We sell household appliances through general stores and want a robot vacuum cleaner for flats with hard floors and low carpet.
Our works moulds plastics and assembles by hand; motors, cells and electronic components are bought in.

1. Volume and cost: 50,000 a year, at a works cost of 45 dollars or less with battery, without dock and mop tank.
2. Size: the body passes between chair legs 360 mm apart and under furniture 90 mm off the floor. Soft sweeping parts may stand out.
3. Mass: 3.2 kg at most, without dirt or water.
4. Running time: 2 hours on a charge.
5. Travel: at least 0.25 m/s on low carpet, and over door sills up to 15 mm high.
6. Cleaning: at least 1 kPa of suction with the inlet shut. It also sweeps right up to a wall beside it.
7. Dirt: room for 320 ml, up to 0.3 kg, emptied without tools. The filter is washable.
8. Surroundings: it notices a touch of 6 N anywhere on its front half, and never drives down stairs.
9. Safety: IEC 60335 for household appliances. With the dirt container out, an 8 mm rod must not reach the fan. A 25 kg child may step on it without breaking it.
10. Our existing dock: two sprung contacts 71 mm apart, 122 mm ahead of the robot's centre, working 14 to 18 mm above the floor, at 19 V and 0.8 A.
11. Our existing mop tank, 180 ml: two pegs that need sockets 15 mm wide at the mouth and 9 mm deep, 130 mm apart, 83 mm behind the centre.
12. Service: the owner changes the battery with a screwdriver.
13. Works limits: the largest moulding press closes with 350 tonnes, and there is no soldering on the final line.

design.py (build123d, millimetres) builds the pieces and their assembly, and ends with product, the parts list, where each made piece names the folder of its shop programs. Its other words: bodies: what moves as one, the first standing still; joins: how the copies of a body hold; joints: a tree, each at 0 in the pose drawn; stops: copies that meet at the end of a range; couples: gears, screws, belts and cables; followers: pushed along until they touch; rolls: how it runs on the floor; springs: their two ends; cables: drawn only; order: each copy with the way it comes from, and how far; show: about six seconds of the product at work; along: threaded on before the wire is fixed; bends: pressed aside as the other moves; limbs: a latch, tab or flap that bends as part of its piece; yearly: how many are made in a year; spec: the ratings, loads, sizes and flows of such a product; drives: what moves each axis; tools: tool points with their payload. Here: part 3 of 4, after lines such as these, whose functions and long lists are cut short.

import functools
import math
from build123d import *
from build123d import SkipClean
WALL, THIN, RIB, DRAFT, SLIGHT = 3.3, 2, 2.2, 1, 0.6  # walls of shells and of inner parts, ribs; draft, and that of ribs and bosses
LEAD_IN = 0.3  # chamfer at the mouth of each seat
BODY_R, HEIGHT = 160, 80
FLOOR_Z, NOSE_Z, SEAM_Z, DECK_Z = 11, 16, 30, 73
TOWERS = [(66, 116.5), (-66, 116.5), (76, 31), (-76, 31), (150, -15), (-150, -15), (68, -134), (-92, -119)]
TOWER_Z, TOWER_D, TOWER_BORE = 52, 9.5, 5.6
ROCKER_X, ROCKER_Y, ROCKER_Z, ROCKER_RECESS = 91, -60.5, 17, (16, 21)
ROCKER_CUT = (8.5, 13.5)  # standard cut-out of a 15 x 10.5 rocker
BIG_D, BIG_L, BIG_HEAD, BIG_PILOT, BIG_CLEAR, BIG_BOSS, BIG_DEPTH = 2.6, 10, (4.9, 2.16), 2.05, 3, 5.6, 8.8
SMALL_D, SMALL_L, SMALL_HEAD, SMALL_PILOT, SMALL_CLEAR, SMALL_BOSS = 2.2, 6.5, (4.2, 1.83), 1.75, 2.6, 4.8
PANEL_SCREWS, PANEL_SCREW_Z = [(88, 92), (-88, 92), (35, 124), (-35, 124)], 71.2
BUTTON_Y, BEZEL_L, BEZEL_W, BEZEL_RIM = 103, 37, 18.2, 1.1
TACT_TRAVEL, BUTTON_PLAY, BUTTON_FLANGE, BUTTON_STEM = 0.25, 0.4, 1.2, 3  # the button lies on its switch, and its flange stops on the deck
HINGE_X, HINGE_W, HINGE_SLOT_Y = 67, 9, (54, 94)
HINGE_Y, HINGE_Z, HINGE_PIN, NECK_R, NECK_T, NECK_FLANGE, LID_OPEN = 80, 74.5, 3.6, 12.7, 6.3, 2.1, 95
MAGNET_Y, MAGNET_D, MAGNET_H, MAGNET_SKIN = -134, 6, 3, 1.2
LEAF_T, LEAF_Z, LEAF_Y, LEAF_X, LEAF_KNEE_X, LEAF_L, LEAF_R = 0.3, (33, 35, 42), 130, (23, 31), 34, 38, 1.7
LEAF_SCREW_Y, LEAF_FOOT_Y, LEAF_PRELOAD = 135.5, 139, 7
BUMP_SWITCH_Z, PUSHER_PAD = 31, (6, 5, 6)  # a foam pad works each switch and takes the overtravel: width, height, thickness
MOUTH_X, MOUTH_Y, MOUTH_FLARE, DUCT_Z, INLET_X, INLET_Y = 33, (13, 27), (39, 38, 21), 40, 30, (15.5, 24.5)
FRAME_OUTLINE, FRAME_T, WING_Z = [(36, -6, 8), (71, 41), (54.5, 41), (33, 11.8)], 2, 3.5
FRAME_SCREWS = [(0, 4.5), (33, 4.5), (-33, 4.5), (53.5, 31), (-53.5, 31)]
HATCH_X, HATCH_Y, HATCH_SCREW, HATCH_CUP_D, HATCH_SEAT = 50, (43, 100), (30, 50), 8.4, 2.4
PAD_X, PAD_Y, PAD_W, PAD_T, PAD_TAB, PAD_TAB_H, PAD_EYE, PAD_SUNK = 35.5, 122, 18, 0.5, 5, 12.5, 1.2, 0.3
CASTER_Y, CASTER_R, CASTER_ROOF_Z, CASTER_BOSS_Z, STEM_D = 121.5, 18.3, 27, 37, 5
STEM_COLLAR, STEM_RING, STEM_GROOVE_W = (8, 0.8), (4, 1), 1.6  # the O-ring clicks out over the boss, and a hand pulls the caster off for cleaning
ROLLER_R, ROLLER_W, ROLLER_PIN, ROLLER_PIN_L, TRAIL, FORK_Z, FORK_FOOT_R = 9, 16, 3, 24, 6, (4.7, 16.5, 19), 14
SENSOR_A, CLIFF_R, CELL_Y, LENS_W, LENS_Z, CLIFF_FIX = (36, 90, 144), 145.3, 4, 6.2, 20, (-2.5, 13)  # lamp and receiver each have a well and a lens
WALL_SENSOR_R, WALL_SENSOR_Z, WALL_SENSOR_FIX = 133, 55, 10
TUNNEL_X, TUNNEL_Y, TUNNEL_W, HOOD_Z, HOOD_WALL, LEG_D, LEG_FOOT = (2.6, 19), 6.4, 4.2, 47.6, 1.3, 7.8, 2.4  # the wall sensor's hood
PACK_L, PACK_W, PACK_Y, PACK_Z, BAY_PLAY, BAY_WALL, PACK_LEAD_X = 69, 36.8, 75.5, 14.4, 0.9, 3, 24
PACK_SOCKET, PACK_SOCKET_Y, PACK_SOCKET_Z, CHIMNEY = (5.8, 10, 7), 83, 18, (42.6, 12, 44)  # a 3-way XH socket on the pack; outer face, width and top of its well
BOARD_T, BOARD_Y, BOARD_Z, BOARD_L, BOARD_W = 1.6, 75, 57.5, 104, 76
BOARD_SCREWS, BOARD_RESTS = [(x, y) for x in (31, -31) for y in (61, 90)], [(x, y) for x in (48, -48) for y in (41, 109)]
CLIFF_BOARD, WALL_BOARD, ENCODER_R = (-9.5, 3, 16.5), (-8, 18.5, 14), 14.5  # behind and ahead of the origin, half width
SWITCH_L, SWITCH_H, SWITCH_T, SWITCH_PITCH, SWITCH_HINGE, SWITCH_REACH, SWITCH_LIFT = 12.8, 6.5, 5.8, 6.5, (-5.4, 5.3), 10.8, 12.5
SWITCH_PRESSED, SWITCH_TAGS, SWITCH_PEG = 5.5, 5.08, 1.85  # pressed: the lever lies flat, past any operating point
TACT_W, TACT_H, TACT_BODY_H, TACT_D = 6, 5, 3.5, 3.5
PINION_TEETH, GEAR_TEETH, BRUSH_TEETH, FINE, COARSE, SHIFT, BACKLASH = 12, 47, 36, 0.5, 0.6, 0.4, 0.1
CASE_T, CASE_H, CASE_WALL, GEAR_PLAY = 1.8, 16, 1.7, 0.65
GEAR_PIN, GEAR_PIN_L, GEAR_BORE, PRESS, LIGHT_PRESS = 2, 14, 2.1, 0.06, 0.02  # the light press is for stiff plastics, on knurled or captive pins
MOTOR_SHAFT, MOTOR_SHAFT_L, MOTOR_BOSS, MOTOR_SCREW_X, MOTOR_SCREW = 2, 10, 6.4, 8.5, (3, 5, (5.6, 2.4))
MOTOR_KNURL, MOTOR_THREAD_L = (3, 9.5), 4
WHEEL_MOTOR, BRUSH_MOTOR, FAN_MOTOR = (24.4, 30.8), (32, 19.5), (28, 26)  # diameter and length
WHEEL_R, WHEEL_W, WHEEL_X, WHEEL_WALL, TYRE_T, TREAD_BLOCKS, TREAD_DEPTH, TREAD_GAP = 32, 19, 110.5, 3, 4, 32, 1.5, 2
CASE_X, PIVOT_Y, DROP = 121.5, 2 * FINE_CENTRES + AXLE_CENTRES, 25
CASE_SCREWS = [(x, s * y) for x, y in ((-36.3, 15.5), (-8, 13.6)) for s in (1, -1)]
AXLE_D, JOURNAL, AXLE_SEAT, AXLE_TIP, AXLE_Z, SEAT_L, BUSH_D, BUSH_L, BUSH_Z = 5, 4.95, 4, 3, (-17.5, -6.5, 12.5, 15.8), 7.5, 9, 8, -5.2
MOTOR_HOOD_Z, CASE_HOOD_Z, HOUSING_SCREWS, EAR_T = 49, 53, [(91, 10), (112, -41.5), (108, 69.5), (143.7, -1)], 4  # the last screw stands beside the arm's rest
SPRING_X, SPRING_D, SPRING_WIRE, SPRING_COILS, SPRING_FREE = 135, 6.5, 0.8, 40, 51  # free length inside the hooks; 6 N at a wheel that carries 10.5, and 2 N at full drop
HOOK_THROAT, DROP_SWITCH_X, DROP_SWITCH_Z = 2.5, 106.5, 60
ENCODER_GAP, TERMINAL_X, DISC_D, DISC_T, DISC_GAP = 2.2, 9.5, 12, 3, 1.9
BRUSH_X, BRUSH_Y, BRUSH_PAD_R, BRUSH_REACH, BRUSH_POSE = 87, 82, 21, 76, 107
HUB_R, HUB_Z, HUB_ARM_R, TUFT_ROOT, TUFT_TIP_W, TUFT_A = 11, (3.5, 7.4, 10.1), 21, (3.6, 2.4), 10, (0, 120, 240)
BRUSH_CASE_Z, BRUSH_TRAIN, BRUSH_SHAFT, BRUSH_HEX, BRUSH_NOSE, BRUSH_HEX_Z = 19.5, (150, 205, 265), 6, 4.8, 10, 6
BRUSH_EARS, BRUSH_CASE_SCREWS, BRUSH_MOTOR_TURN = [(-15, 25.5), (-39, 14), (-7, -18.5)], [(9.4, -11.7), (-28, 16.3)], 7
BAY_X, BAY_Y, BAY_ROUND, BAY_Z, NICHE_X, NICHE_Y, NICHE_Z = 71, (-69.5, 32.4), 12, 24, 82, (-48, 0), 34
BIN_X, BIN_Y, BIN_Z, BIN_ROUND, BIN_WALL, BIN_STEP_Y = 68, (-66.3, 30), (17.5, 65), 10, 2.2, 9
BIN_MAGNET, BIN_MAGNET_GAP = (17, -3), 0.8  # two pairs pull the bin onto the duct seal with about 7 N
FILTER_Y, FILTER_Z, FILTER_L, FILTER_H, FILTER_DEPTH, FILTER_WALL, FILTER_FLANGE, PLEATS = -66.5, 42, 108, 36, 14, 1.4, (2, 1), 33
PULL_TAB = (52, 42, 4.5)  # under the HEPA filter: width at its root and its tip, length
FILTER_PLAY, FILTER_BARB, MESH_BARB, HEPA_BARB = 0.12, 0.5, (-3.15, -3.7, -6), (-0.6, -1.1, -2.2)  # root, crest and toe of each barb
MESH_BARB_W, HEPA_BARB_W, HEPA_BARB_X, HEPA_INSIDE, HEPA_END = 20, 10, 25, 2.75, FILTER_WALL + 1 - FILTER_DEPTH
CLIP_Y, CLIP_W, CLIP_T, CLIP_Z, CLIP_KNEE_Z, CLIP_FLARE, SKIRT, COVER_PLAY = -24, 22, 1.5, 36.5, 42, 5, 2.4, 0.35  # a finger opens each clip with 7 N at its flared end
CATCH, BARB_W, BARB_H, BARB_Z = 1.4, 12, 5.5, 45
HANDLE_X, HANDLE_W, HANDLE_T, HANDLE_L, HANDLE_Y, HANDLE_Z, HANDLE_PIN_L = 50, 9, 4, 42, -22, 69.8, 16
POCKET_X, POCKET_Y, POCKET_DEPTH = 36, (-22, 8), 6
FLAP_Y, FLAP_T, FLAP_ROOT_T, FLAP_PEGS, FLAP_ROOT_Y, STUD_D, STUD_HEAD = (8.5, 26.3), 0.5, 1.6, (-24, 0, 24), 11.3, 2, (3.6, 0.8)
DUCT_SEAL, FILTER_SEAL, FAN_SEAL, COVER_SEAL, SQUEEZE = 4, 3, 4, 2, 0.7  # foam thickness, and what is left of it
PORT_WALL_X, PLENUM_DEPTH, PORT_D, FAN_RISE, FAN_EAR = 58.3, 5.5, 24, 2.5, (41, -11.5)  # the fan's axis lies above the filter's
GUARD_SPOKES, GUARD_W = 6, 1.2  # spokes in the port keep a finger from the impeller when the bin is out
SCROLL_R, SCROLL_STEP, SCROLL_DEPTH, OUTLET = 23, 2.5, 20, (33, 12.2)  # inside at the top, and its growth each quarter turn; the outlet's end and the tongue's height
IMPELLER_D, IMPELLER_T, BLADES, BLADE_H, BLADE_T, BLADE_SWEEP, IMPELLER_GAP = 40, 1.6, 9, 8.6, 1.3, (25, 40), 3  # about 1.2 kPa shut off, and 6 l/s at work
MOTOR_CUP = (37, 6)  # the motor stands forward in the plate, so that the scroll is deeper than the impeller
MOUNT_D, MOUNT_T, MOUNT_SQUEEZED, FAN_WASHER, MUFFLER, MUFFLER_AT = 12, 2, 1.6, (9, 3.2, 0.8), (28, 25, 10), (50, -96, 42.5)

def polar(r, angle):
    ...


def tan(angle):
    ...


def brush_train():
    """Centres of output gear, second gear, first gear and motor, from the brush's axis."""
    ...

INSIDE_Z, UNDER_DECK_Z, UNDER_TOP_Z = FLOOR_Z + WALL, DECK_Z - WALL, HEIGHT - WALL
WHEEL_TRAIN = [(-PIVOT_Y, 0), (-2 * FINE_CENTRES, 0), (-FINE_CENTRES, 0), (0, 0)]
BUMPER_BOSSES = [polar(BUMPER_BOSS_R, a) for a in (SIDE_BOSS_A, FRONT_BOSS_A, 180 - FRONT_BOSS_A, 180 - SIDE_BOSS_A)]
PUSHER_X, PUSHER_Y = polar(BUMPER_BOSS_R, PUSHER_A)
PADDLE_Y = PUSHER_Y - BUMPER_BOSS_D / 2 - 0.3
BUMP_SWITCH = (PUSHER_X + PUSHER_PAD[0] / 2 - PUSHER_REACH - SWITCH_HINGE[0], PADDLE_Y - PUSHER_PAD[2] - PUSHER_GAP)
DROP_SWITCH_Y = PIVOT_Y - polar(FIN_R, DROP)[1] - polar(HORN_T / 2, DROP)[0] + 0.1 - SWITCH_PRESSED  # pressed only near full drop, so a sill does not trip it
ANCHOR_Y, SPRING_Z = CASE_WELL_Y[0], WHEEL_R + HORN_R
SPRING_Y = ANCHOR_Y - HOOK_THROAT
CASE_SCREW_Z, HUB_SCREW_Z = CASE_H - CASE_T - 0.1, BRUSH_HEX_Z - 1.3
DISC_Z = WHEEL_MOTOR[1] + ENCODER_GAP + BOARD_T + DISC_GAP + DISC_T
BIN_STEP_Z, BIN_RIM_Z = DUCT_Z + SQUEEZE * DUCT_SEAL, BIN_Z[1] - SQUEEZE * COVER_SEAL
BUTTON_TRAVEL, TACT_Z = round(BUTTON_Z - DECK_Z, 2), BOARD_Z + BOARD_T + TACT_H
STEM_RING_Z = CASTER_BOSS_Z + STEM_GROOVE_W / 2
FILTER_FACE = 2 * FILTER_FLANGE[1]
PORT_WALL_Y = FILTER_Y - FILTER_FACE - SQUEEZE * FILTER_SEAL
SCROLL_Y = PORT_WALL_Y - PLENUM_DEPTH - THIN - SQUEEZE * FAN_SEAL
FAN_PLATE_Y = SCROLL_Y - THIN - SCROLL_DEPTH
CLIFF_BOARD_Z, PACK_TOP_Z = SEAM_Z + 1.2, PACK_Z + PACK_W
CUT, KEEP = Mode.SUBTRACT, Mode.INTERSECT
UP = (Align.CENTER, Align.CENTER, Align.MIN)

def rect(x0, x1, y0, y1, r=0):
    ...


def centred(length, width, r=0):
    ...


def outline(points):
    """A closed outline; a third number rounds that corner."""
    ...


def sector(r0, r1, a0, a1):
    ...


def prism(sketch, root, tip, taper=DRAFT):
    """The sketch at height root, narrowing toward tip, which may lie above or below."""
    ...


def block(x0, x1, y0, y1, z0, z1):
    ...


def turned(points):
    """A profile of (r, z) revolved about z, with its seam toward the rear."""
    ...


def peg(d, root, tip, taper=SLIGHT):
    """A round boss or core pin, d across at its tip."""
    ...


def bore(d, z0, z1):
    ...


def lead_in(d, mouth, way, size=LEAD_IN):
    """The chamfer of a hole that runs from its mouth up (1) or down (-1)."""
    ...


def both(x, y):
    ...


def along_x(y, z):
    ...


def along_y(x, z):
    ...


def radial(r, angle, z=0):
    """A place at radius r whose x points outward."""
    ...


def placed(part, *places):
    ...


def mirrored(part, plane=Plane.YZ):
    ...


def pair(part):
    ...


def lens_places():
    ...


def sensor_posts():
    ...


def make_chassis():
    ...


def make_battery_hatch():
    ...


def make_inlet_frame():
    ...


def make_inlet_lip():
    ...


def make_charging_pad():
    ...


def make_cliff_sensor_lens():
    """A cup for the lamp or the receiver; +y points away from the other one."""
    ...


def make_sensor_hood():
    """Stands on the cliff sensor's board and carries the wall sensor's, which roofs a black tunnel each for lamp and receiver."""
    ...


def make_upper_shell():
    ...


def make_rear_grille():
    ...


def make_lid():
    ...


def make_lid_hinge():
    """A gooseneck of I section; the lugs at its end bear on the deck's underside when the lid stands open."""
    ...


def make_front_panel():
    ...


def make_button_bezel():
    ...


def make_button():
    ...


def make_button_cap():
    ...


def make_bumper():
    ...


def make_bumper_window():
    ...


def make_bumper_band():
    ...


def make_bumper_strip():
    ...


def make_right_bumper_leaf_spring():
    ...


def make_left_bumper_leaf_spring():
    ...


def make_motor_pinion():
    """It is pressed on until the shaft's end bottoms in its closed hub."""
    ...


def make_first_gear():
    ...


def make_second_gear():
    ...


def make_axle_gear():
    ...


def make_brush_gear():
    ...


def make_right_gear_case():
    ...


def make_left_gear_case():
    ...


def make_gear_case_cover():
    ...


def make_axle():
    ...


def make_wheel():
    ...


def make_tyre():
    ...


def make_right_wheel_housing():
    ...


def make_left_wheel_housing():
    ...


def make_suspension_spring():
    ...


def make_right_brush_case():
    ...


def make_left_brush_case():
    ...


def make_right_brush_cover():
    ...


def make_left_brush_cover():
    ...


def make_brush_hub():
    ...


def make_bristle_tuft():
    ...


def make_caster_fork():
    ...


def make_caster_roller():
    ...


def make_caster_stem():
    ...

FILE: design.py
# Bin and filters

def bin_outline(grow):
    return rect(-BIN_X - grow, BIN_X + grow, BIN_Y[0] - grow, BIN_Y[1] + grow, BIN_ROUND + grow)


def bin_body(wall):
    """The bin less a wall; its front overhangs the suction duct."""
    with BuildPart() as body:
        add(prism(bin_outline(-wall), BIN_Z[1], BIN_Z[0] + wall))
        add(prism(rect(-BIN_X - 5, BIN_X + 5, BIN_STEP_Y - wall - 0.5, BIN_Y[1] + 5), BIN_Z[0] - 1, BIN_STEP_Z + wall), mode=CUT)
    return body.part

def rearward(y):
    """A place on the filter's axis whose z points to the rear and whose y points up."""
    return Location(Plane((0, y, FILTER_Z), x_dir=(1, 0, 0), z_dir=(0, -1, 0)))


def filter_window():
    return prism(centred(FILTER_L + 0.1, FILTER_H + 0.1, 3), 1, -4, SLIGHT).moved(rearward(FILTER_Y))


def flap_studs(head, height):
    """Three studs through the flap's root, with an end of the given size above it."""
    top = BIN_STEP_Z + BIN_WALL + FLAP_ROOT_T
    with BuildPart() as studs:
        with Locations(*[(x, FLAP_ROOT_Y) for x in FLAP_PEGS]):
            add([bore(STUD_D, BIN_STEP_Z + 1, top), bore(head, top, top + height)])
    return studs.part


def clip_x(z):
    """The inner face of the cover's clip at a height."""
    return BIN_X + COVER_PLAY + (BIN_Z[1] - SKIRT - z) * tan(SLIGHT)


def bin_box():
    side, tip, seat = BIN_X - (BIN_Z[1] - BARB_Z) * tan(DRAFT), clip_x(BARB_Z) + CATCH, BIN_Z[0] + BIN_MAGNET_GAP / 2 + MAGNET_H
    with BuildPart() as box:
        add(bin_body(0))
        with Locations(rearward(FILTER_Y)):  # a flat land for the filter's flange
            add(prism(centred(FILTER_L + 6, FILTER_H + 4.6, 4), -1.5, 0, 0))
        add([bin_body(BIN_WALL), filter_window(), prism(bin_outline(1), BIN_RIM_Z, HEIGHT, 0)], mode=CUT)
        add(prism(rect(-INLET_X, INLET_X, *INLET_Y, 2), BIN_STEP_Z - 1, BIN_STEP_Z + BIN_WALL + 1, 0), mode=CUT)
        with Locations(*both(*BIN_MAGNET)):
            add(peg(MAGNET_D + 4, BIN_Z[0] + 1, seat + 1.8, DRAFT))
            add(peg(MAGNET_D + 0.2, BIN_Z[0] - 1, seat), mode=CUT)
        with BuildSketch(*[Plane.XZ.offset(k * (BARB_W - THIN) / 2 - CLIP_Y) for k in (-1, 0, 1)]):  # each barb is three ribs
            add(outline([(side - 0.5, BARB_Z), (tip, BARB_Z), (tip, BARB_Z + 0.6), (side - 0.5, BARB_Z + BARB_H + 1.2)]))
            mirror(about=Plane.YZ)
        extrude(amount=THIN / 2, both=True)
    return box.part


def make_dust_bin():
    with BuildPart() as dust_bin:
        add(bin_box())
        add(flap_studs(*STUD_HEAD))  # staked over the flap
    return dust_bin.part


def clip_window():
    return prism(rect(CLIP_Y - BARB_W / 2 - 0.8, CLIP_Y + BARB_W / 2 + 0.8, BARB_Z - 0.05, BARB_Z + BARB_H, 0.8), BIN_X + 4, BIN_X - 0.5, 0).moved(along_x(0, 0))


def clip_side(depth):
    """A line down the clip, so deep behind its inner face: x and z at its root, its knee and its flared end."""
    root = BIN_Z[1] - SKIRT
    return [(clip_x(root) + depth, root), (clip_x(CLIP_KNEE_Z) + depth, CLIP_KNEE_Z + 0.4 * depth), (clip_x(CLIP_KNEE_Z) + CLIP_FLARE + 0.75 * depth, CLIP_Z + 0.65 * depth)]


def make_bin_cover():
    rim, top = BIN_Z[1], BIN_Z[1] + THIN
    pocket = lambda wall: prism(rect(-POCKET_X - wall, POCKET_X + wall, POCKET_Y[0] - wall, POCKET_Y[1] + wall, 2 + wall), top + (0.5 if wall == 0 else -0.5), top - POCKET_DEPTH - wall, 3)
    with BuildPart() as cover:
        add(prism(bin_outline(COVER_PLAY + CLIP_T), rim - SKIRT, top))
        fillet(cover.faces().sort_by(Axis.Z)[-1].edges(), 1.2)
        add(prism(bin_outline(COVER_PLAY), rim - SKIRT, rim), mode=CUT)
        add(pocket(BIN_WALL))
        add(pocket(0), mode=CUT)
        add(prism(rect(-0.9, 0.9, POCKET_Y[0] - 0.5, POCKET_Y[1] + 0.5), top - POCKET_DEPTH - 0.5, top - 0.5))
        with BuildPart() as side:
            with BuildSketch(Plane.XZ.offset(-CLIP_Y)):
                add(outline(clip_side(0) + clip_side(CLIP_T)[::-1]))
            extrude(amount=CLIP_W, both=True)
            add(prism(rect(0, NICHE_X, CLIP_Y - CLIP_W / 2, CLIP_Y + CLIP_W / 2), rim, CLIP_Z - 1, DRAFT), mode=KEEP)
            add(clip_window(), mode=CUT)
            for x in (HANDLE_X + 0.3, HANDLE_X - HANDLE_W - 3.3):  # lugs for the handle
                with BuildSketch(Plane.YZ.offset(x)):
                    add(outline([(HANDLE_Y - 4, top - 1), (HANDLE_Y + 4, top - 1), (HANDLE_Y + 2.6, HANDLE_Z + 2.7, 2.2), (HANDLE_Y - 2.6, HANDLE_Z + 2.7, 2.2)]))
                    with Locations((HANDLE_Y, HANDLE_Z)):
                        Circle(GEAR_PIN / 2 + 0.1, mode=CUT)
                extrude(amount=3)
            mirror(about=Plane.YZ)
        with Locations(*[(x, HANDLE_Y + s * (HANDLE_L - HANDLE_W / 2)) for x in (HANDLE_X - 10, 10 - HANDLE_X) for s in (1, -1)]):
            add(bore(3, top - 0.5, HANDLE_Z - HANDLE_T / 2))  # the handle lies on these
    return cover.part


def make_bin_handle():
    inner = HANDLE_X - HANDLE_W
    with BuildPart() as handle:
        with BuildSketch():
            add(outline([(HANDLE_X, 0), (HANDLE_X, HANDLE_L, 9), (-HANDLE_X, HANDLE_L, 9), (-HANDLE_X, 0), (-inner, 0), (-inner, HANDLE_L - HANDLE_W, 3), (inner, HANDLE_L - HANDLE_W, 3), (inner, 0)]))
        extrude(amount=HANDLE_T / 2, both=True)
        with Locations(along_x(0, 0)):
            add([bore(HANDLE_T + 1, s * inner, s * HANDLE_X) for s in (1, -1)])
            add(bore(GEAR_PIN - LIGHT_PRESS, -HANDLE_X - 1, HANDLE_X + 1), mode=CUT)
    return handle.part


def make_bin_flap():
    with BuildPart() as flap:
        extrude(rect(-INLET_X - 2.5, INLET_X + 2.5, *FLAP_Y, 2), FLAP_T)
        extrude(rect(-INLET_X - 2.5, INLET_X + 2.5, FLAP_Y[0], FLAP_ROOT_Y + 2.5, 2), FLAP_ROOT_T)
        with Locations(*[(x, FLAP_ROOT_Y) for x in FLAP_PEGS]):
            add(bore(STUD_D + 0.1, -1, 3), mode=CUT)
    return flap.part


def filter_outline(less):
    return centred(FILTER_L - 2 * less, FILTER_H - 2 * less, max(3 - less, 0.5))


def filter_barbs(less, heights, width, *places):
    """Barbs on both long sides of a frame, ramped both ways so that a hand clicks it in and out."""
    wall, (root, crest, toe) = FILTER_H / 2 - less, heights
    with BuildPart() as barbs:
        for x in places:
            with BuildSketch(Plane.YZ.offset(x)):
                add(outline([(wall - 0.1, root + 0.1), (wall + FILTER_BARB, crest), (wall - 0.1, toe)]))
            extrude(amount=width / 2, both=True)
        mirror(about=Plane.XZ)
    return barbs.part


def mesh_frame_room():
    return prism(filter_outline(FILTER_WALL), FILTER_FLANGE[1], FILTER_WALL - FILTER_DEPTH, SLIGHT)


def barb_windows():
    """For the HEPA frame's barbs, on one long side; the bin's wall covers them."""
    return pair(block(HEPA_BARB_X - HEPA_BARB_W / 2 - 0.3, HEPA_BARB_X + HEPA_BARB_W / 2 + 0.3, FILTER_H / 2 - 2, FILTER_H / 2 + 1, HEPA_BARB[2] - 0.1, HEPA_BARB[0] - 0.05))


def make_mesh_frame():
    """A tray in the bin's window; z = 0 is the underside of its flange."""
    floor = FILTER_WALL - FILTER_DEPTH
    with BuildPart() as frame:
        add(prism(filter_outline(FILTER_PLAY - 0.04), 0, -FILTER_DEPTH, SLIGHT))
        extrude(filter_outline(-FILTER_FLANGE[0]), FILTER_FLANGE[1])
        add(filter_barbs(FILTER_PLAY, MESH_BARB, MESH_BARB_W, 0))
        add([mesh_frame_room(), *barb_windows(), *[mirrored(window, Plane.XZ) for window in barb_windows()]], mode=CUT)
        with GridLocations(FILTER_L / 4 - 1.3, 0, 4, 1):
            add(prism(centred(FILTER_L / 4 - 3.3, FILTER_H - 7.5, 1.5), -FILTER_DEPTH - 1, floor + 1, 0), mode=CUT)
    return frame.part


def make_filter_mesh():
    with BuildPart() as mesh:
        extrude(filter_outline(FILTER_WALL + 0.4), 0.2)
    return mesh.part


def make_hepa_frame():
    """Its flange lies on the mesh frame's and meets the filter seal; the tab pulls it out."""
    edge, (root, tip, length) = -FILTER_H / 2 - FILTER_FLANGE[0], PULL_TAB
    with BuildPart() as frame:
        add(prism(filter_outline(FILTER_WALL + FILTER_PLAY - 0.02), FILTER_FLANGE[1], HEPA_END, SLIGHT))
        with BuildSketch(Plane.XY.offset(FILTER_FLANGE[1])):
            add(filter_outline(-FILTER_FLANGE[0]))
            add(outline([(-root / 2, edge), (-tip / 2, edge - length, 2), (tip / 2, edge - length, 2), (root / 2, edge)]))
        extrude(amount=FILTER_FLANGE[1])
        add(filter_barbs(FILTER_WALL + FILTER_PLAY, HEPA_BARB, HEPA_BARB_W, HEPA_BARB_X, -HEPA_BARB_X))
        add(prism(filter_outline(HEPA_INSIDE), FILTER_FACE + 0.5, -FILTER_DEPTH, SLIGHT), mode=CUT)
    return frame.part


def make_hepa_pleats():
    half, front, back = FILTER_L / 2 - HEPA_INSIDE - 0.18, 3 - FILTER_DEPTH, FILTER_FACE - 0.9
    folds = [(half * (k / PLEATS - 1), back if k % 2 else front) for k in range(2 * PLEATS + 1)]
    with BuildPart() as pleats:
        with BuildSketch(Plane.XZ):
            add(outline(folds + [(x, z + 0.8 if 0 < k < 2 * PLEATS else back) for k, (x, z) in enumerate(folds)][::-1]))
        extrude(amount=FILTER_H / 2, both=True)
        add(prism(filter_outline(HEPA_INSIDE + 0.07), FILTER_FACE + 0.5, -FILTER_DEPTH, SLIGHT), mode=KEEP)
    return pleats.part


# Fan; z points to the rear along its axis

def guarded_port():
    with BuildSketch() as port:
        Circle(PORT_D / 2)
        with PolarLocations(PORT_D / 2, GUARD_SPOKES):
            Rectangle(PORT_D, GUARD_W, mode=CUT)
    return port.sketch


def make_port_wall():
    low, high, back = INSIDE_Z - FILTER_Z, UNDER_DECK_Z - FILTER_Z - 0.1, PLENUM_DEPTH + THIN
    seat, post = PORT_WALL_Y - FAN_PLATE_Y - MOUNT_SQUEEZED, PORT_WALL_Y - FAN_PLATE_Y + THIN + MOUNT_SQUEEZED
    with BuildPart() as wall:
        extrude(rect(-PORT_WALL_X, PORT_WALL_X, low, high, 1), THIN)
        add(prism(centred(FILTER_L, FILTER_H + 0.6, 5), 1, back, 3))
        with Locations(*both(FAN_EAR[0], FAN_EAR[1] + FAN_RISE)):
            add(peg(BIG_BOSS - 0.2, back - 1, post))  # the screw seats on the post, whose length sets the squeeze of the two mounts
            add([prism(centred(*size), back - 1, seat, SLIGHT) for size in ((MOUNT_D - 1, 2), (2, MOUNT_D - 1))])
            add(bore(BIG_PILOT, post - BIG_L, post + 1), mode=CUT)
        add([prism(centred(FILTER_L - 5, FILTER_H - 5, 3), -0.5, PLENUM_DEPTH, 3), *placed(prism(guarded_port(), 0, back + 1, 0), (0, FAN_RISE))], mode=CUT)
    return wall.part


def scroll_arcs():
    """Centre and inner radius of each quarter of the spiral, from the tongue on."""
    return [(polar(SCROLL_STEP / math.sqrt(2), 135 + 90 * k), SCROLL_R + (k - 0.5) * SCROLL_STEP) for k in range(4)]


def on_scroll(quarter, angle, out):
    (x, y), r = scroll_arcs()[quarter]
    return Vector(x, y) + Vector(*polar(r + out, angle))


def scroll_outline(wall):
    """A four-centre spiral that widens from the tongue to the outlet: its inside, or with a wall its outside."""
    (_, y), r = scroll_arcs()[0]
    end, top = OUTLET[0] + (0 if wall else 2), OUTLET[1] + wall
    turns = [math.degrees(math.asin((top - y) / (r + wall))), 90, 180, 270, 315]
    with BuildSketch() as sketch:
        with BuildLine():
            arcs = [ThreePointArc(*[on_scroll(k, a, wall) for a in (a0, (a0 + a1) / 2, a1)]) for k, (a0, a1) in enumerate(zip(turns, turns[1:]))]
            last = arcs[-1] @ 1
            Polyline(last, (end, last.Y + end - last.X), (end, top), arcs[0] @ 0)
        make_face()
    return sketch.sketch


def scroll_screws():
    return [tuple(on_scroll(k, 45 + 90 * k, THIN + 1.6))[:2] for k in range(4)]


def make_fan_scroll():
    rim = THIN + SCROLL_DEPTH
    with BuildPart() as scroll:
        add(prism(scroll_outline(THIN), rim, 0, SLIGHT))
        with Locations(*scroll_screws()):
            add(peg(SMALL_BOSS + 0.4, rim, rim - SMALL_L - 1.5))
            add(bore(SMALL_PILOT, rim - SMALL_L, rim + 1), mode=CUT)
        add(prism(scroll_outline(0), rim + 0.5, THIN, SLIGHT), mode=CUT)
        add(turned([(0, -1), (PORT_D / 2 + 1.5, -1), (PORT_D / 2, 1.2), (PORT_D / 2, THIN + 1), (0, THIN + 1)]), mode=CUT)
    return scroll.part


def make_fan_plate():
    cup, depth = MOTOR_CUP
    with BuildPart() as plate:
        with BuildSketch():
            add(scroll_outline(THIN))
            with Locations(*scroll_screws()):
                Circle(3.2)
            with Locations((0, FAN_EAR[1])):
                SlotCenterToCenter(2 * FAN_EAR[0], MOUNT_D)
            with Locations(*scroll_screws()):
                Circle(SMALL_CLEAR / 2, mode=CUT)
            with Locations(*both(*FAN_EAR)):
                Circle(BIG_BOSS / 2 + 0.2, mode=CUT)
        extrude(amount=THIN)
        add(peg(cup - 0.5, 0.5, -depth, 2))
        add(peg(cup - 0.5 - 2 * THIN, THIN + 0.5, THIN - depth, 2), mode=CUT)
        add([bore(MOTOR_BOSS + 0.1, -depth - 1, 0), lead_in(MOTOR_BOSS + 0.1, THIN - depth, -1), *placed(bore(3.4, -depth - 1, 0), *both(MOTOR_SCREW_X, 0))], mode=CUT)
        for k, (centre, r) in enumerate(scroll_arcs()):  # spigots centre the plate in the scroll
            with Locations(centre):
                add(prism(sector(r - 1.6, r - 0.05, 90 * k + (50, 20, 20, 10)[k], 90 * k + (85, 70, 70, 40)[k]), 0.5, -1.2, 8))
    return plate.part


def make_impeller():
    """Backward-curved blades on a disc; z points from the disc toward the inlet. The shaft's end bottoms in the hub."""
    r0, r1, seat = PORT_D / 2 - 0.5, IMPELLER_D / 2 - 0.7, MOTOR_SHAFT_L - THIN - IMPELLER_GAP
    with BuildSketch() as blade:
        with BuildLine():
            camber = ThreePointArc(polar(r0, 0), polar((r0 + r1) / 2, BLADE_SWEEP[0]), polar(r1, BLADE_SWEEP[1]))
        SlotArc(camber, BLADE_T)
    with BuildPart() as impeller:
        add(turned([(0, 0), (IMPELLER_D / 2, 0), (IMPELLER_D / 2, IMPELLER_T), (4, IMPELLER_T, 1), (2.4, seat + 1.5), (0, seat + 1.5)]))
        with PolarLocations(0, BLADES):
            add(prism(blade.sketch, 1, IMPELLER_T + BLADE_H, SLIGHT))
        add([bore(MOTOR_SHAFT - LIGHT_PRESS, -1, seat), lead_in(MOTOR_SHAFT - LIGHT_PRESS, 0, 1)], mode=CUT)
    return impeller.part


# Seals and pads cut from sheet: length, width and corner radius of the outline and of the hole, and the thickness

SEALS = {
    "duct": ((2 * INLET_X + 9, INLET_Y[1] - INLET_Y[0] + 8, 3), (2 * INLET_X, INLET_Y[1] - INLET_Y[0], 2), DUCT_SEAL),
    "filter": ((FILTER_L + 4, FILTER_H + 4, 4), (FILTER_L - 5, FILTER_H - 5, 1), FILTER_SEAL),
    "cover": ((2 * BIN_X, BIN_Y[1] - BIN_Y[0], BIN_ROUND), (2 * BIN_X - 7, BIN_Y[1] - BIN_Y[0] - 7, BIN_ROUND - 3.5), COVER_SEAL),
    "battery": ((PACK_L - 9, PACK_W - 7, 3), None, 2),
    "muffler": ((*MUFFLER[:2], 3), None, MUFFLER[2]),
    "pusher": ((*PUSHER_PAD[:2], 0.5), None, PUSHER_PAD[2]),
}
RINGS = {"fan": (PORT_D + 11, PORT_D + 2, FAN_SEAL), "mount": (MOUNT_D, BIG_BOSS, MOUNT_T), "felt": (BRUSH_SHAFT + 8, BRUSH_SHAFT, 1)}


def seal(name):
    outer, hole, thickness = SEALS[name]
    with BuildPart() as piece:
        with BuildSketch():
            RectangleRounded(*outer)
            if hole:
                RectangleRounded(*hole, mode=CUT)
        extrude(amount=thickness)
    return piece.part


def ring(outer, hole, thickness):
    with BuildPart() as piece:
        Cylinder(outer / 2, thickness, align=UP)
        Cylinder(hole / 2, thickness, align=UP, mode=CUT)
    return piece.part


def make_duct_seal():
    return seal("duct")


def make_filter_seal():
    return seal("filter")


def make_cover_seal():
    return seal("cover")


def make_battery_pad():
    return seal("battery")


def make_exhaust_foam():
    return seal("muffler")


def make_pusher_pad():
    return seal("pusher")


def make_fan_seal():
    return ring(*RINGS["fan"])


def make_fan_mount():
    return ring(*RINGS["mount"])


def make_felt_washer():
    return ring(*RINGS["felt"])


# Bare boards

def bare_board(sketch, holes):
    with BuildPart() as board:
        extrude(sketch, BOARD_T)
        for x, y, d in holes:
            with Locations((x, y)):
                add(bore(d, -1, BOARD_T + 1), mode=CUT)
    return board.part


def cliff_board_outline():
    back, front, half = CLIFF_BOARD
    return [(back, -half), (front - 1.5, -half), (front, 6.5 - half), (front, half - 6.5), (front - 1.5, half), (back, half)]


def make_main_board():
    return bare_board(centred(BOARD_L, BOARD_W, 2), [(x, y - BOARD_Y, 2.7) for x, y in BOARD_SCREWS])


def make_cliff_sensor_board():
    return bare_board(outline(cliff_board_outline()), [(CLIFF_FIX[0], s * CLIFF_FIX[1], BIG_CLEAR) for s in (1, -1)])


def make_wall_sensor_board():
    back, front, half = WALL_BOARD
    side = [(back, half, 1.5), (front - 5, half), (front, half - 4.5)]
    return bare_board(outline(side + [(x, -y, *rest) for x, y, *rest in side[::-1]]), [(0, s * WALL_SENSOR_FIX, 2.4) for s in (1, -1)])


def make_encoder_board():
    with BuildSketch() as disc:
        Circle(ENCODER_R)
    return bare_board(disc.sketch, [(0, 0, 4), (TERMINAL_X, 0, 1.8), (-TERMINAL_X, 0, 1.8)])


# Bought parts

def screw(d, length, head, pointed=True):
    r, (head_d, head_h) = d / 2, head
    point = [(0.1 * d, -length), (r, 0.8 * d - length)] if pointed else [(r - 0.35, -length), (r, 0.35 - length)]
    with BuildPart() as piece:
        add(turned([(0, -length), *point, (r, 0), (head_d / 2, 0), (head_d / 2, 0.55 * head_h), (head_d / 3, head_h), (0, head_h)]))
        with Locations((0, 0, head_h)):
            for turn in (0, 90):
                Box(0.55 * head_d, 0.14 * head_d, 1.2 * head_h, rotation=(0, 0, turn), mode=CUT)
    return piece.part


def dowel(d, length, edge=None):
    with BuildPart() as pin:
        Cylinder(d / 2, length, align=UP)
        chamfer(pin.edges().filter_by(GeomType.CIRCLE), edge or d / 10)
    return pin.part


def make_axle_bush():
    with BuildPart() as bush:
        add(ring(BUSH_D, AXLE_D, BUSH_L))
        chamfer(bush.edges().filter_by(GeomType.CIRCLE), LEAD_IN)
    return bush.part


def o_ring(inside, cord):
    with BuildPart() as piece:
        Torus((inside + cord) / 2, cord / 2)
    return piece.part


def knurled(shaft, d, z0, z1):
    """A straight knurl, drawn by its grooves; the ridges between them stand 0.05 proud and bite the plastic"""
    with BuildPart() as piece:
        add(shaft)
        with PolarLocations(0, 8):
            add(block(d / 2 - 0.1, d / 2 + 0.1, -0.1, 0.1, z0, z1), mode=CUT)
    return piece.part


def can_motor(size, terminal):
    """The can lies at -z behind its face; two M3 holes on x."""
    d, length = size
    with BuildPart() as motor:
        add(turned([(0, 1.6), (MOTOR_BOSS / 2, 1.6), (MOTOR_BOSS / 2, 0), (d / 2, 0, 0.8), (d / 2, 2 - length), (d / 2 - 0.4, 2 - length), (d / 2 - 0.4, -length), (3, -length), (3, -length - 1.4), (0, -length - 1.4)]))
        add(bore(MOTOR_SHAFT + 0.04, -length - 2, 2), mode=CUT)
        with Locations(*both(MOTOR_SCREW_X, 0)):
            add(bore(3, -MOTOR_THREAD_L, 1), mode=CUT)
        with Locations((0, TERMINAL_X, -length), (0, -TERMINAL_X, -length)):
            Box(1.6, 0.4, 2 * terminal)
    return motor.part


def motor_shaft(behind):
    with BuildPart() as shaft:
        add(bore(MOTOR_SHAFT, -behind, MOTOR_SHAFT_L))
        chamfer(shaft.edges().filter_by(GeomType.CIRCLE), 0.2)
    return knurled(shaft.part, MOTOR_SHAFT, *MOTOR_KNURL)


def make_battery():
    with BuildPart() as pack:
        with BuildSketch(Plane.YZ):
            with GridLocations(PACK_W / 2 - 0.4, PACK_W / 2 - 0.4, 2, 2):
                Circle(PACK_W / 4 + 0.2)
            RectangleRounded(PACK_W - 2, PACK_W - 2, PACK_W / 4)
        extrude(amount=PACK_L / 2, both=True)
        with Locations((PACK_L / 2 + PACK_SOCKET[0] / 2, PACK_SOCKET_Y - PACK_Y, PACK_SOCKET_Z - PACK_Z - PACK_W / 2)):
            Box(*PACK_SOCKET, align=UP)
    return pack.part


def make_switch_case():
    top = SWITCH_H - 1.5
    with BuildPart() as case:
        extrude(rect(-SWITCH_L / 2, SWITCH_L / 2, -1.5, top, 0.4), SWITCH_T)
        with Locations(*both(SWITCH_PITCH / 2, 0)):
            add(bore(2, 0, SWITCH_T), mode=CUT)
        with Locations((-1.5, top - 1.4, SWITCH_T / 2)):
            Box(2.5, 2.8, 1.7, mode=CUT)
        with Locations((*SWITCH_HINGE, SWITCH_T / 2)):
            Cylinder(0.65, 3.4, mode=CUT)
        with Locations(*[(x, -3.25, SWITCH_T / 2) for x in (-SWITCH_TAGS, 0, SWITCH_TAGS)]):
            Box(0.5, 3.5, 1.2)
    return case.part


def make_switch_lever():
    under = (-1.5 - SWITCH_HINGE[0]) * tan(SWITCH_LIFT) + SWITCH_HINGE[1] - 0.1
    with BuildPart() as lever:
        with Locations(Location((*SWITCH_HINGE, SWITCH_T / 2), (0, 0, SWITCH_LIFT))):
            Cylinder(0.6, 3.2)
            with Locations((SWITCH_REACH / 2, 0, 0)):
                Box(SWITCH_REACH, 0.3, 3.2)
        with Locations(Location((-1.5, (under + 4) / 2, SWITCH_T / 2), (90, 0, 0))):
            Cylinder(0.8, under - 4)  # the plunger
    return lever.part


def make_rocker_housing():
    width, length = ROCKER_CUT
    with BuildPart() as housing:
        extrude(centred(15, 10.5, 1), 1.5)
        chamfer(housing.faces().sort_by(Axis.Z)[-1].edges(), 0.5)
        extrude(centred(length - 0.3, width - 0.3), -10.5)
        with BuildSketch(Plane.XZ):  # snap wedges
            add(outline([(length / 2 - 0.2, -1.4), (length / 2 + 0.55, -1.9), (length / 2 - 0.2, -6.8)]))
            mirror(about=Plane.YZ)
        extrude(amount=1.9, both=True)
        add(prism(centred(length - 2.3, width - 1.7), -4, 2, 0), mode=CUT)
        with Locations(along_y(0, 0.75)):
            Cylinder(0.65, width - 0.8, mode=CUT)
        with Locations((0, 0, -13.5), (5, 0, -13.5)):
            Box(0.8, 2.8, 6)
    return housing.part


def make_rocker():
    r = ROCKER_CUT[1] / 2 - 1.3
    with BuildPart() as rocker:
        with BuildSketch(Plane.XZ):
            with Locations(Location((0, 0.75), 11)):
                Circle(r)
                add(outline([(0, 1.05), (r, 1.05 + r * tan(11)), (r, -2), (-r, -2), (-r, 1.05 + r * tan(11))]), mode=KEEP)
        extrude(amount=ROCKER_CUT[0] / 2 - 1, both=True)
        with Locations(along_y(0, 0.75)):
            Cylinder(0.6, ROCKER_CUT[0] - 0.9)
    return rocker.part


def make_tact_body():
    with BuildPart() as body:
        Box(TACT_W, TACT_W, TACT_BODY_H, align=UP)
        with GridLocations(TACT_W + 1.4, 4.5, 2, 2):
            Box(1.6, 0.7, 0.3, align=UP)
        add(bore(TACT_D + 0.2, TACT_BODY_H - 1.3, TACT_H), mode=CUT)
    return body.part


def make_tact_plunger():
    return bore(TACT_D, TACT_BODY_H - 1.3 + TACT_TRAVEL, TACT_H)


# Places

OVER = Location((0, 0, 0), (180, 0, 0))
ARMS = [Location(Plane((s * CASE_X, PIVOT_Y, WHEEL_R), x_dir=(0, 1, 0), z_dir=(s, 0, 0))) for s in (1, -1)]
BRUSH_TOP_Z = BRUSH_CASE_Z + CASE_H


def at(x, y, z, turn=0):
    return Location((x, y, z), (0, 0, turn))


def meshed(centres, count, turn):
    """Centre and turn of each gear of a train from its output back, so that teeth meet gaps."""
    turns = [turn]
    for a, b, z in zip(centres, centres[1:], (count, GEAR_TEETH, GEAR_TEETH)):
        way = math.degrees(math.atan2(b[1] - a[1], b[0] - a[0]))
        turns.append(way + 180 - (180 - z * (way - turns[-1])) / PINION_TEETH)
    return list(zip(centres, turns))


def on_brushes(x, y, z, turn=0):
    """A place on the right brush drive and its mirror image."""
    return [at(BRUSH_X + x, BRUSH_Y + y, z, turn), at(-BRUSH_X - x, BRUSH_Y + y, z, 180 - turn)]


# Each stage from the output back: right wheel, left wheel, right brush, left brush
STAGES = [[arm * at(*c, 0, a) for arm in ARMS] + [place * OVER for place in on_brushes(*d, BRUSH_TOP_Z, b)]
          for (c, a), (d, b) in zip(meshed(WHEEL_TRAIN, GEAR_TEETH, 0), meshed(brush_train(), BRUSH_TEETH, BRUSH_POSE))]
WHEELS = [place * at(0, 0, WHEEL_X - CASE_X) for place in STAGES[0][:2]]
WHEEL_MOTORS = [arm * at(0, 0, 0, 90) for arm in ARMS]
ENCODERS = [arm * at(0, 0, -WHEEL_MOTOR[1] - ENCODER_GAP, 90 - 90 * s) * OVER for arm, s in zip(ARMS, (1, -1))]
BRUSH_MOTORS = [place * OVER for place in on_brushes(*brush_train()[3], BRUSH_TOP_Z, BRUSH_MOTOR_TURN)]
HUBS = on_brushes(0, 0, 0, BRUSH_POSE)
FAN = rearward(FAN_PLATE_Y) * at(0, FAN_RISE, 0)
FAN_FACE = FAN * at(0, 0, THIN - MOTOR_CUP[1]) * OVER
CLIFF_BOARDS = [radial(CLIFF_R, a, CLIFF_BOARD_Z) for a in SENSOR_A]
WALL_BOARDS = [radial(WALL_SENSOR_R, a, WALL_SENSOR_Z) * OVER for a in SENSOR_A]
SWITCHES = [place for x, y, z in ((*BUMP_SWITCH, BUMP_SWITCH_Z), (DROP_SWITCH_X, DROP_SWITCH_Y, DROP_SWITCH_Z)) for place in (at(x, y, z), at(-x, y, z + SWITCH_T, 180) * OVER)]
ROCKER = at(ROCKER_X, ROCKER_Y, ROCKER_Z, 90) * OVER
TACT = at(0, BUTTON_Y, BOARD_Z + BOARD_T)

if __name__ == "__main__":
    big, small, motor_screw = screw(BIG_D, BIG_L, BIG_HEAD), screw(SMALL_D, SMALL_L, SMALL_HEAD), screw(*MOTOR_SCREW, pointed=False)
    gear_pin, magnet, bush, fan_washer = dowel(GEAR_PIN, GEAR_PIN_L), dowel(MAGNET_D, MAGNET_H, 0.15), make_axle_bush(), ring(*FAN_WASHER)
    handle_pin = knurled(dowel(GEAR_PIN, HANDLE_PIN_L), GEAR_PIN, HANDLE_PIN_L / 3, 2 * HANDLE_PIN_L / 3)
    roller_pin = knurled(dowel(ROLLER_PIN, ROLLER_PIN_L), ROLLER_PIN, (ROLLER_PIN_L + ROLLER_W) / 2 + 0.6, ROLLER_PIN_L - 0.5)
    lid_hinge, charging_pad, cliff_lens, sensor_hood, pusher_pad = make_lid_hinge(), make_charging_pad(), make_cliff_sensor_lens(), make_sensor_hood(), make_pusher_pad()
    gear_case_cover, axle, wheel, tyre, spring = make_gear_case_cover(), make_axle(), make_wheel(), make_tyre(), make_suspension_spring()
    motor_pinion, first_gear, second_gear, axle_gear, brush_gear = make_motor_pinion(), make_first_gear(), make_second_gear(), make_axle_gear(), make_brush_gear()
    brush_hub, bristle_tuft, felt_washer, fan_mount = make_brush_hub(), make_bristle_tuft(), make_felt_washer(), make_fan_mount()
    cliff_board, wall_sensor_board, encoder_board = make_cliff_sensor_board(), make_wall_sensor_board(), make_encoder_board()
    wheel_motor, brush_motor, fan_motor = can_motor(WHEEL_MOTOR, 4.6), can_motor(BRUSH_MOTOR, 2), can_motor(FAN_MOTOR, 3)
    wheel_shaft, brush_shaft, fan_shaft = motor_shaft(DISC_Z), motor_shaft(BRUSH_MOTOR[1]), motor_shaft(FAN_MOTOR[1])
    disc, switch_case, switch_lever = ring(DISC_D, MOTOR_SHAFT + 0.04, DISC_T), make_switch_case(), make_switch_lever()
    assembly = Compound(children=[
        Location() * make_chassis(),  # Chassis-1
        Location() * make_upper_shell(),  # Upper shell-1
        Location() * make_rear_grille(),  # Rear grille-1
        Location() * make_front_panel(),  # Front panel-1
        Location() * make_lid(),  # Lid-1
        *[at(x, 0, 0) * along_x(HINGE_Y, HINGE_Z) * lid_hinge for x in (HINGE_X, -HINGE_X)],  # Lid hinge

        *[at(0, MAGNET_Y, z) * magnet for z in (DECK_Z + 0.2, DECK_Z - MAGNET_SKIN - MAGNET_H)],  # Magnet
        at(0, BUTTON_Y, 0) * make_button_bezel(),  # Button bezel-1
        at(0, BUTTON_Y, 0) * make_button(),  # Button-1
        at(0, BUTTON_Y, TACT_Z) * make_button_cap(),  # Button cap-1
        Location() * make_bumper(),  # Bumper-1
        Location() * make_bumper_window(),  # Bumper window-1
        Location() * make_bumper_band(),  # Bumper band-1
        Location() * make_bumper_strip(),  # Bumper strip-1
        *[along_y(x, BUMP_SWITCH_Z + SWITCH_T / 2) * at(0, 0, PADDLE_Y - PUSHER_PAD[2]) * pusher_pad for x in (PUSHER_X, -PUSHER_X)],  # Pusher pad
        Location() * make_right_bumper_leaf_spring(),  # Right bumper leaf spring-1
        Location() * make_left_bumper_leaf_spring(),  # Left bumper leaf spring-1
        at(0, 0, FLOOR_Z) * make_inlet_frame(),  # Inlet frame-1
        at(0, 0, FLOOR_Z) * make_inlet_lip(),  # Inlet lip-1
        at(0, 0, FLOOR_Z) * make_battery_hatch(),  # Battery hatch-1
        at(0, PACK_Y, FLOOR_Z + THIN) * make_battery_pad(),  # Battery pad-1
        at(0, PACK_Y, PACK_Z + PACK_W / 2) * make_battery(),  # Battery-1
        *[at(x, y, NOSE_Z + PAD_SUNK - PAD_T) * charging_pad for x, y in both(PAD_X, PAD_Y)],  # Charging pad
        at(0, CASTER_Y, 0) * make_caster_fork(),  # Caster fork-1
        at(0, CASTER_Y, 0) * make_caster_stem(),  # Caster stem-1
        at(0, CASTER_Y, STEM_RING_Z) * o_ring(*STEM_RING),  # Caster O-ring-1
        along_x(CASTER_Y - TRAIL, ROLLER_R) * make_caster_roller(),  # Caster roller-1
        along_x(CASTER_Y - TRAIL, ROLLER_R) * at(0, 0, -ROLLER_PIN_L / 2) * roller_pin,  # Roller pin-1
        Location() * make_right_wheel_housing(),  # Right wheel housing-1
        Location() * make_left_wheel_housing(),  # Left wheel housing-1
        ARMS[0] * make_right_gear_case(),  # Right gear case-1
        ARMS[1] * make_left_gear_case(),  # Left gear case-1
        *[arm * gear_case_cover for arm in ARMS],  # Gear case cover
        *[place * wheel_motor for place in WHEEL_MOTORS],  # Wheel motor
        *[place * wheel_shaft for place in WHEEL_MOTORS],  # Wheel motor shaft
        *[place * encoder_board for place in ENCODERS],  # Encoder board
        *[arm * at(0, 0, -DISC_Z) * disc for arm in ARMS],  # Encoder magnet
        *[place * motor_pinion for place in STAGES[3]],  # Motor pinion
        *[place * first_gear for place in STAGES[2]],  # First gear
        *[place * second_gear for place in STAGES[1]],  # Second gear
        *[place * at(0, 0, (CASE_H - GEAR_PIN_L) / 2) * gear_pin for pins in zip(*STAGES[1:3]) for place in pins],  # Gear pin
        *[place * axle_gear for place in STAGES[0][:2]],  # Axle gear
        *[place * axle for place in STAGES[0][:2]],  # Axle
        *[place * at(0, 0, BUSH_Z) * bush for place in STAGES[0][:2]],  # Axle bush
        *[place * wheel for place in WHEELS],  # Wheel
        *[place * tyre for place in WHEELS],  # Tyre
        *[along_y(x, SPRING_Z) * at(0, 0, SPRING_Y) * spring for x in (SPRING_X, -SPRING_X)],  # Suspension spring
        at(BRUSH_X, BRUSH_Y, BRUSH_CASE_Z) * make_right_brush_case(),  # Right brush case-1
        at(-BRUSH_X, BRUSH_Y, BRUSH_CASE_Z) * make_left_brush_case(),  # Left brush case-1
        at(BRUSH_X, BRUSH_Y, BRUSH_CASE_Z) * make_right_brush_cover(),  # Right brush cover-1
        at(-BRUSH_X, BRUSH_Y, BRUSH_CASE_Z) * make_left_brush_cover(),  # Left brush cover-1
        *[place * brush_motor for place in BRUSH_MOTORS],  # Brush motor
        *[place * brush_shaft for place in BRUSH_MOTORS],  # Brush motor shaft
        *[place * brush_gear for place in STAGES[0][2:]],  # Brush gear
        *[place * at(0, 0, FLOOR_Z - RINGS["felt"][2]) * felt_washer for place in HUBS],  # Felt washer
        *[place * brush_hub for place in HUBS],  # Brush hub
        *[place * at(0, 0, 0, a) * bristle_tuft for place in HUBS for a in TUFT_A],  # Bristle tuft
        at(0, sum(INLET_Y) / 2, DUCT_Z) * make_duct_seal(),  # Duct seal-1
        Location() * make_dust_bin(),  # Dust bin-1
        *[at(x, y, BIN_Z[0] + z) * magnet for z in (BIN_MAGNET_GAP / 2, -BIN_MAGNET_GAP / 2 - MAGNET_H) for x, y in both(*BIN_MAGNET)],  # Bin magnet
        Location() * make_bin_cover(),  # Bin cover-1
        at(0, sum(BIN_Y) / 2, BIN_Z[1] - COVER_SEAL) * make_cover_seal(),  # Cover seal-1
        at(0, HANDLE_Y, HANDLE_Z) * make_bin_handle(),  # Bin handle-1
        *[along_x(HANDLE_Y, HANDLE_Z) * at(0, 0, s * (HANDLE_X - HANDLE_W / 2) - HANDLE_PIN_L / 2) * handle_pin for s in (1, -1)],  # Handle pin
        at(0, 0, BIN_STEP_Z + BIN_WALL) * make_bin_flap(),  # Bin flap-1
        rearward(FILTER_Y) * make_mesh_frame(),  # Mesh frame-1
        rearward(FILTER_Y) * at(0, 0, FILTER_WALL - FILTER_DEPTH) * make_filter_mesh(),  # Filter mesh-1
        rearward(FILTER_Y) * make_hepa_frame(),  # HEPA frame-1
        rearward(FILTER_Y) * make_hepa_pleats(),  # HEPA pleats-1
        rearward(PORT_WALL_Y + FILTER_SEAL) * make_filter_seal(),  # Filter seal-1
        rearward(PORT_WALL_Y) * make_port_wall(),  # Port wall-1
        rearward(PORT_WALL_Y - PLENUM_DEPTH - THIN) * at(0, FAN_RISE, 0) * make_fan_seal(),  # Fan seal-1
        rearward(SCROLL_Y) * at(0, FAN_RISE, 0) * make_fan_scroll(),  # Fan scroll-1
        FAN * make_fan_plate(),  # Fan plate-1
        *[FAN * at(x, y, z) * fan_mount for z in (-MOUNT_T, THIN) for x, y in both(*FAN_EAR)],  # Fan mount
        *[FAN * at(x, y, THIN + MOUNT_SQUEEZED) * fan_washer for x, y in both(*FAN_EAR)],  # Fan washer
        FAN_FACE * fan_motor,  # Fan motor-1
        FAN_FACE * fan_shaft,  # Fan motor shaft-1
        FAN_FACE * at(0, 0, THIN + IMPELLER_GAP) * make_impeller(),  # Impeller-1
        along_x(*MUFFLER_AT[1:]) * at(0, 0, MUFFLER_AT[0]) * make_exhaust_foam(),  # Exhaust foam-1
        at(0, BOARD_Y, BOARD_Z) * make_main_board(),  # Main board-1
        *[place * cliff_lens for place in lens_places()],  # Cliff sensor lens
        *[radial(WALL_SENSOR_R, a) * sensor_hood for a in SENSOR_A],  # Sensor hood
        *[place * cliff_board for place in CLIFF_BOARDS],  # Cliff sensor board
        *[place * wall_sensor_board for place in WALL_BOARDS],  # Wall sensor board
        TACT * make_tact_body(),  # Tactile switch-1
        TACT * make_tact_plunger(),  # Tactile switch plunger-1
        *[place * switch_case for place in SWITCHES],  # Microswitch
        *[place * switch_lever for place in SWITCHES],  # Microswitch lever
        ROCKER * make_rocker_housing(),  # Main switch-1
        ROCKER * make_rocker(),  # Main switch rocker-1
        *[at(x, y, TOWER_Z - WALL) * OVER * big for x, y in TOWERS],  # Shell screw
        *[at(s * x, y, WHEEL_R + EAR_T) * big for s in (1, -1) for x, y in HOUSING_SCREWS],  # Housing screw
        *[place * big for x, y in BRUSH_EARS for place in on_brushes(x, y, BRUSH_TOP_Z)],  # Brush drive screw
        *[at(x, y, FLOOR_Z + HATCH_SEAT) * OVER * big for x, y in both(*HATCH_SCREW)],  # Hatch screw
        *[FAN * at(x, y, THIN + MOUNT_SQUEEZED + FAN_WASHER[2]) * big for x, y in both(*FAN_EAR)],  # Fan screw
        *[FAN * at(x, y, THIN) * small for x, y in scroll_screws()],  # Scroll screw
        *[at(x, y, FLOOR_Z - FRAME_T) * OVER * small for x, y in FRAME_SCREWS],  # Inlet screw
        *[at(x, y, PANEL_SCREW_Z) * OVER * small for x, y in PANEL_SCREWS],  # Panel screw
        *[at(x, y, SEAM_Z - CASE_T) * OVER * small for x, y in BUMPER_BOSSES],  # Strip screw
        *[at(x, y, LEAF_Z[0] + LEAF_T) * small for x, y in both(sum(LEAF_X) / 2, LEAF_SCREW_Y)],  # Leaf screw
        *[arm * at(x, y, CASE_SCREW_Z) * small for arm in ARMS for x, y in CASE_SCREWS],  # Gear case screw
        *[place * small for x, y in BRUSH_CASE_SCREWS for place in on_brushes(x, y, BRUSH_TOP_Z)],  # Brush case screw
        *[place * at(0, 0, HUB_SCREW_Z) * OVER * small for place in HUBS],  # Hub screw
        *[at(x, y, BOARD_Z + BOARD_T) * small for x, y in BOARD_SCREWS],  # Board screw
        *[place * at(0, 0, CLIFF_BOARD_Z + BOARD_T + LEG_FOOT) * big for place in sensor_posts()],  # Hood screw
        *[place * at(0, WALL_SENSOR_FIX, 0) * OVER * small for place in WALL_BOARDS],  # Wall sensor screw
        *[place * at(x, y, t) * motor_screw for place, t in zip([*WHEEL_MOTORS, *BRUSH_MOTORS, FAN_FACE], [CASE_T] * 4 + [THIN]) for x, y in both(MOTOR_SCREW_X, 0)],  # Locking motor screw
    ])


# The product

def copies(name, first, last, step=1):
    return [f"{name}-{n}" for n in range(first, last + 1, step)]


def made(material, finish, *names, **more):
    return {name: {"folder": name.lower().replace(" ", "_"), "material": material, "finish": finish, **more} for name in names}


def bought(name, material, finish, grams, **more):
    return {"bought": name, "material": material, "finish": finish, "grams": grams, **more}


def motor(piece, name, grams):
    holes = [{"male": False, "d": 3, "pitch": 0.5, "from": [x, 0, 0], "to": [x, 0, -MOTOR_THREAD_L]} for x in (MOTOR_SCREW_X, -MOTOR_SCREW_X)]
    return {piece: bought(name, "steel", "zinc steel", grams - 1, threads=holes), piece + " shaft": bought(name, "steel", "steel", 1)}


def spot(place, x=0, y=0, z=0):
    return [round(v, 3) for v in (place * at(x, y, z)).position]


def hinge(name, on, point, axis, **more):
    return {"name": name, "type": "hinge", "on": on, "moves": name, "at": list(point), "axis": list(axis), **more}


def slide(name, on, point, axis, travel, **more):
    return {"name": name, "type": "slide", "on": on, "moves": name, "at": list(point), "axis": list(axis), "range": [0, travel], **more}


def put(names, way=None, travel=None, **more):
    step = {"put": [names] if isinstance(names, str) else names, **more}
    return {**step, "from": list(way), "travel": travel} if way else step


def group(name, *steps):
    return {"group": name, "steps": list(steps)}


def cable(d, colour, *points, end="frame"):
    through = [["frame", list(point), list(way)] for point, way in points]
    through[-1][0] = end
    return {"d": d, "finish": f"{colour} plastic", "through": through}


ABOVE, BELOW, AHEAD, BEHIND = (0, 0, 1), (0, 0, -1), (0, 1, 0), (0, -1, 0)
GLOSS, MATT, PALE = "#262626 plastic", "#202022 plastic", "#eeeae0 plastic"
MICROSWITCH, MAIN_SWITCH = "lever microswitch, D2F pattern, 0.8 N, 3 A", "rectangular rocker switch 15 x 10.5, cut-out 13.5 x 8.5, 1-pole, 3 A"
TACT_SWITCH = "tactile switch 6 x 6 x 5, surface mount, 1.6 N"

pieces = {
    **made("PC-ABS V0", MATT, "Chassis", "Battery hatch", "Bumper strip", "Inlet frame", "Right wheel housing", "Left wheel housing", "Port wall"),
    **made("PC-ABS V0", GLOSS, "Upper shell", "Rear grille", "Front panel", "Lid", "Lid hinge", "Bumper"),
    **made("ABS", "chrome", "Button bezel"),
    **made("PC-ABS V0", MATT, "Sensor hood"),  # carbon black stops infrared, here and in the chassis
    **made("PC", "#7d8282 plastic", "Button"),
    **made("PC", "#1c1214 plastic", "Bumper window", "Cliff sensor lens"),  # passes infrared
    **made("TPU", "#c4cbd0 plastic", "Bumper band"),
    **made("TPU", "black rubber", "Tyre"),
    **made("silicone", "#b3261e rubber", "Inlet lip"),
    **made("silicone", "grey rubber", "Bin flap", "Button cap"),
    **made("PA6-GF30", MATT, "Right gear case", "Left gear case", "Gear case cover", "Right brush case", "Left brush case", "Right brush cover", "Left brush cover",
           "Fan scroll", "Fan plate", "Impeller"),
    **made("acetal (POM)", PALE, "Motor pinion", "Second gear"),
    **made("PA6", PALE, "First gear", "Axle gear", "Brush gear"),
    **made("acetal (POM)", MATT, "Wheel", "Caster fork"),
    **made("PA6", MATT, "Caster roller"),
    **made("PP", MATT, "Brush hub"),
    **made("ABS", MATT, "Bin handle", "Mesh frame", "HEPA frame"),
    **made("PC", "#1a1b22 plastic", "Dust bin", set=True),
    **made("PC", "#1a1b22 plastic", "Bin cover"),
    **made("cold-heading steel C10C", "nickel", "Axle", "Caster stem"),
    **made("brass C260", "nickel", "Charging pad"),
    **made("stainless spring steel 301", "stainless steel", "Right bumper leaf spring", "Left bumper leaf spring", flexible=True),
    **made("spring steel", "steel", "Suspension spring"),
    **made("foam", "#38383a foam", "Duct seal", "Filter seal", "Fan seal", "Cover seal", "Battery pad", "Exhaust foam", "Pusher pad"),
    **made("rubber EPDM", "black rubber", "Fan mount"),
    **made("felt", "grey felt", "Felt washer"),
    **made("FR4", "green", "Main board", "Encoder board", "Cliff sensor board", "Wall sensor board"),
    **motor("Wheel motor", "brushed DC motor RF-370, 12 V, 5600 rpm, 2.5 mN m, 0.17 A, with knurled shaft and rear shaft", 54),
    **motor("Brush motor", "brushed DC motor RF-500, 12 V, 5600 rpm, 1.8 mN m, 0.12 A, with knurled shaft and PTC stall protector", 46),
    **motor("Fan motor", "brushless DC motor 2826 with driver, ball bearings and knurled shaft, 14.4 V, 12 W, 21000 rpm", 68),
    "Battery": bought("lithium-ion battery pack 4S1P 18650, 14.4 V, 2.6 Ah, with protection board, thermistor and 3-way socket", "steel", "#2c62b5 plastic", 210),
    "Encoder magnet": bought("multipole ferrite ring magnet 12 x 2 x 3", "ferrite", "dark grey", 1.5),
    "Axle bush": bought("sintered bronze bush 5 x 9 x 8", "sintered bronze", "bronze", 2.32),
    "Bristle tuft": bought("nylon bristle tuft, 0.2 mm filaments", "PA6", "black plastic", 0.4, flexible=True),
    "Filter mesh": bought("stainless filter mesh, 100 mesh", "stainless steel 304", "stainless steel", 1.5),
    "HEPA pleats": bought("pleated HEPA filter medium, washable PET", "PET fleece", "white paper", 5),
    "Microswitch": bought(MICROSWITCH, "pbt", "black plastic", 0.5),
    "Microswitch lever": bought(MICROSWITCH, "stainless steel 301", "stainless steel", 0.1),
    "Main switch": bought(MAIN_SWITCH, "pa66", "black plastic", 1.4),
    "Main switch rocker": bought(MAIN_SWITCH, "pa66", "black plastic", 0.5),
    "Tactile switch": bought(TACT_SWITCH, "pa6", "black plastic", 0.25),
    "Tactile switch plunger": bought(TACT_SWITCH, "pom", "grey plastic", 0.03),
    **{name: {"bought": "MAGNET 6x3"} for name in ("Magnet", "Bin magnet")},
    "Caster O-ring": {"bought": "ORING 4x1"},
    "Gear pin": {"bought": "ISO2338 2x14"},
    "Handle pin": bought("grooved pin ISO 8742 2 x 16, centre grooves", "stainless steel 304", "stainless steel", 0.4),
    "Roller pin": bought("knurled pin 3 x 24, knurled at one end", "stainless steel 304", "stainless steel", 1.3),
    "Locking motor screw": {"bought": "ISO7045 M3x5"},  # ordered with a patch of thread lock on the plain standard screw
    "Fan washer": bought("large or penny washer ISO7093 M3, 9 x 0.8, zinc steel", "mild steel", "zinc steel", 0.35),
    **{f"{name} screw": {"bought": "TAPPING 2.6x10"} for name in ("Shell", "Housing", "Brush drive", "Hatch", "Fan", "Hood")},
    **{f"{name} screw": {"bought": "TAPPING 2.2x6.5"} for name in ("Scroll", "Inlet", "Panel", "Strip", "Leaf", "Gear case", "Brush case", "Hub", "Board", "Wall sensor")},
}
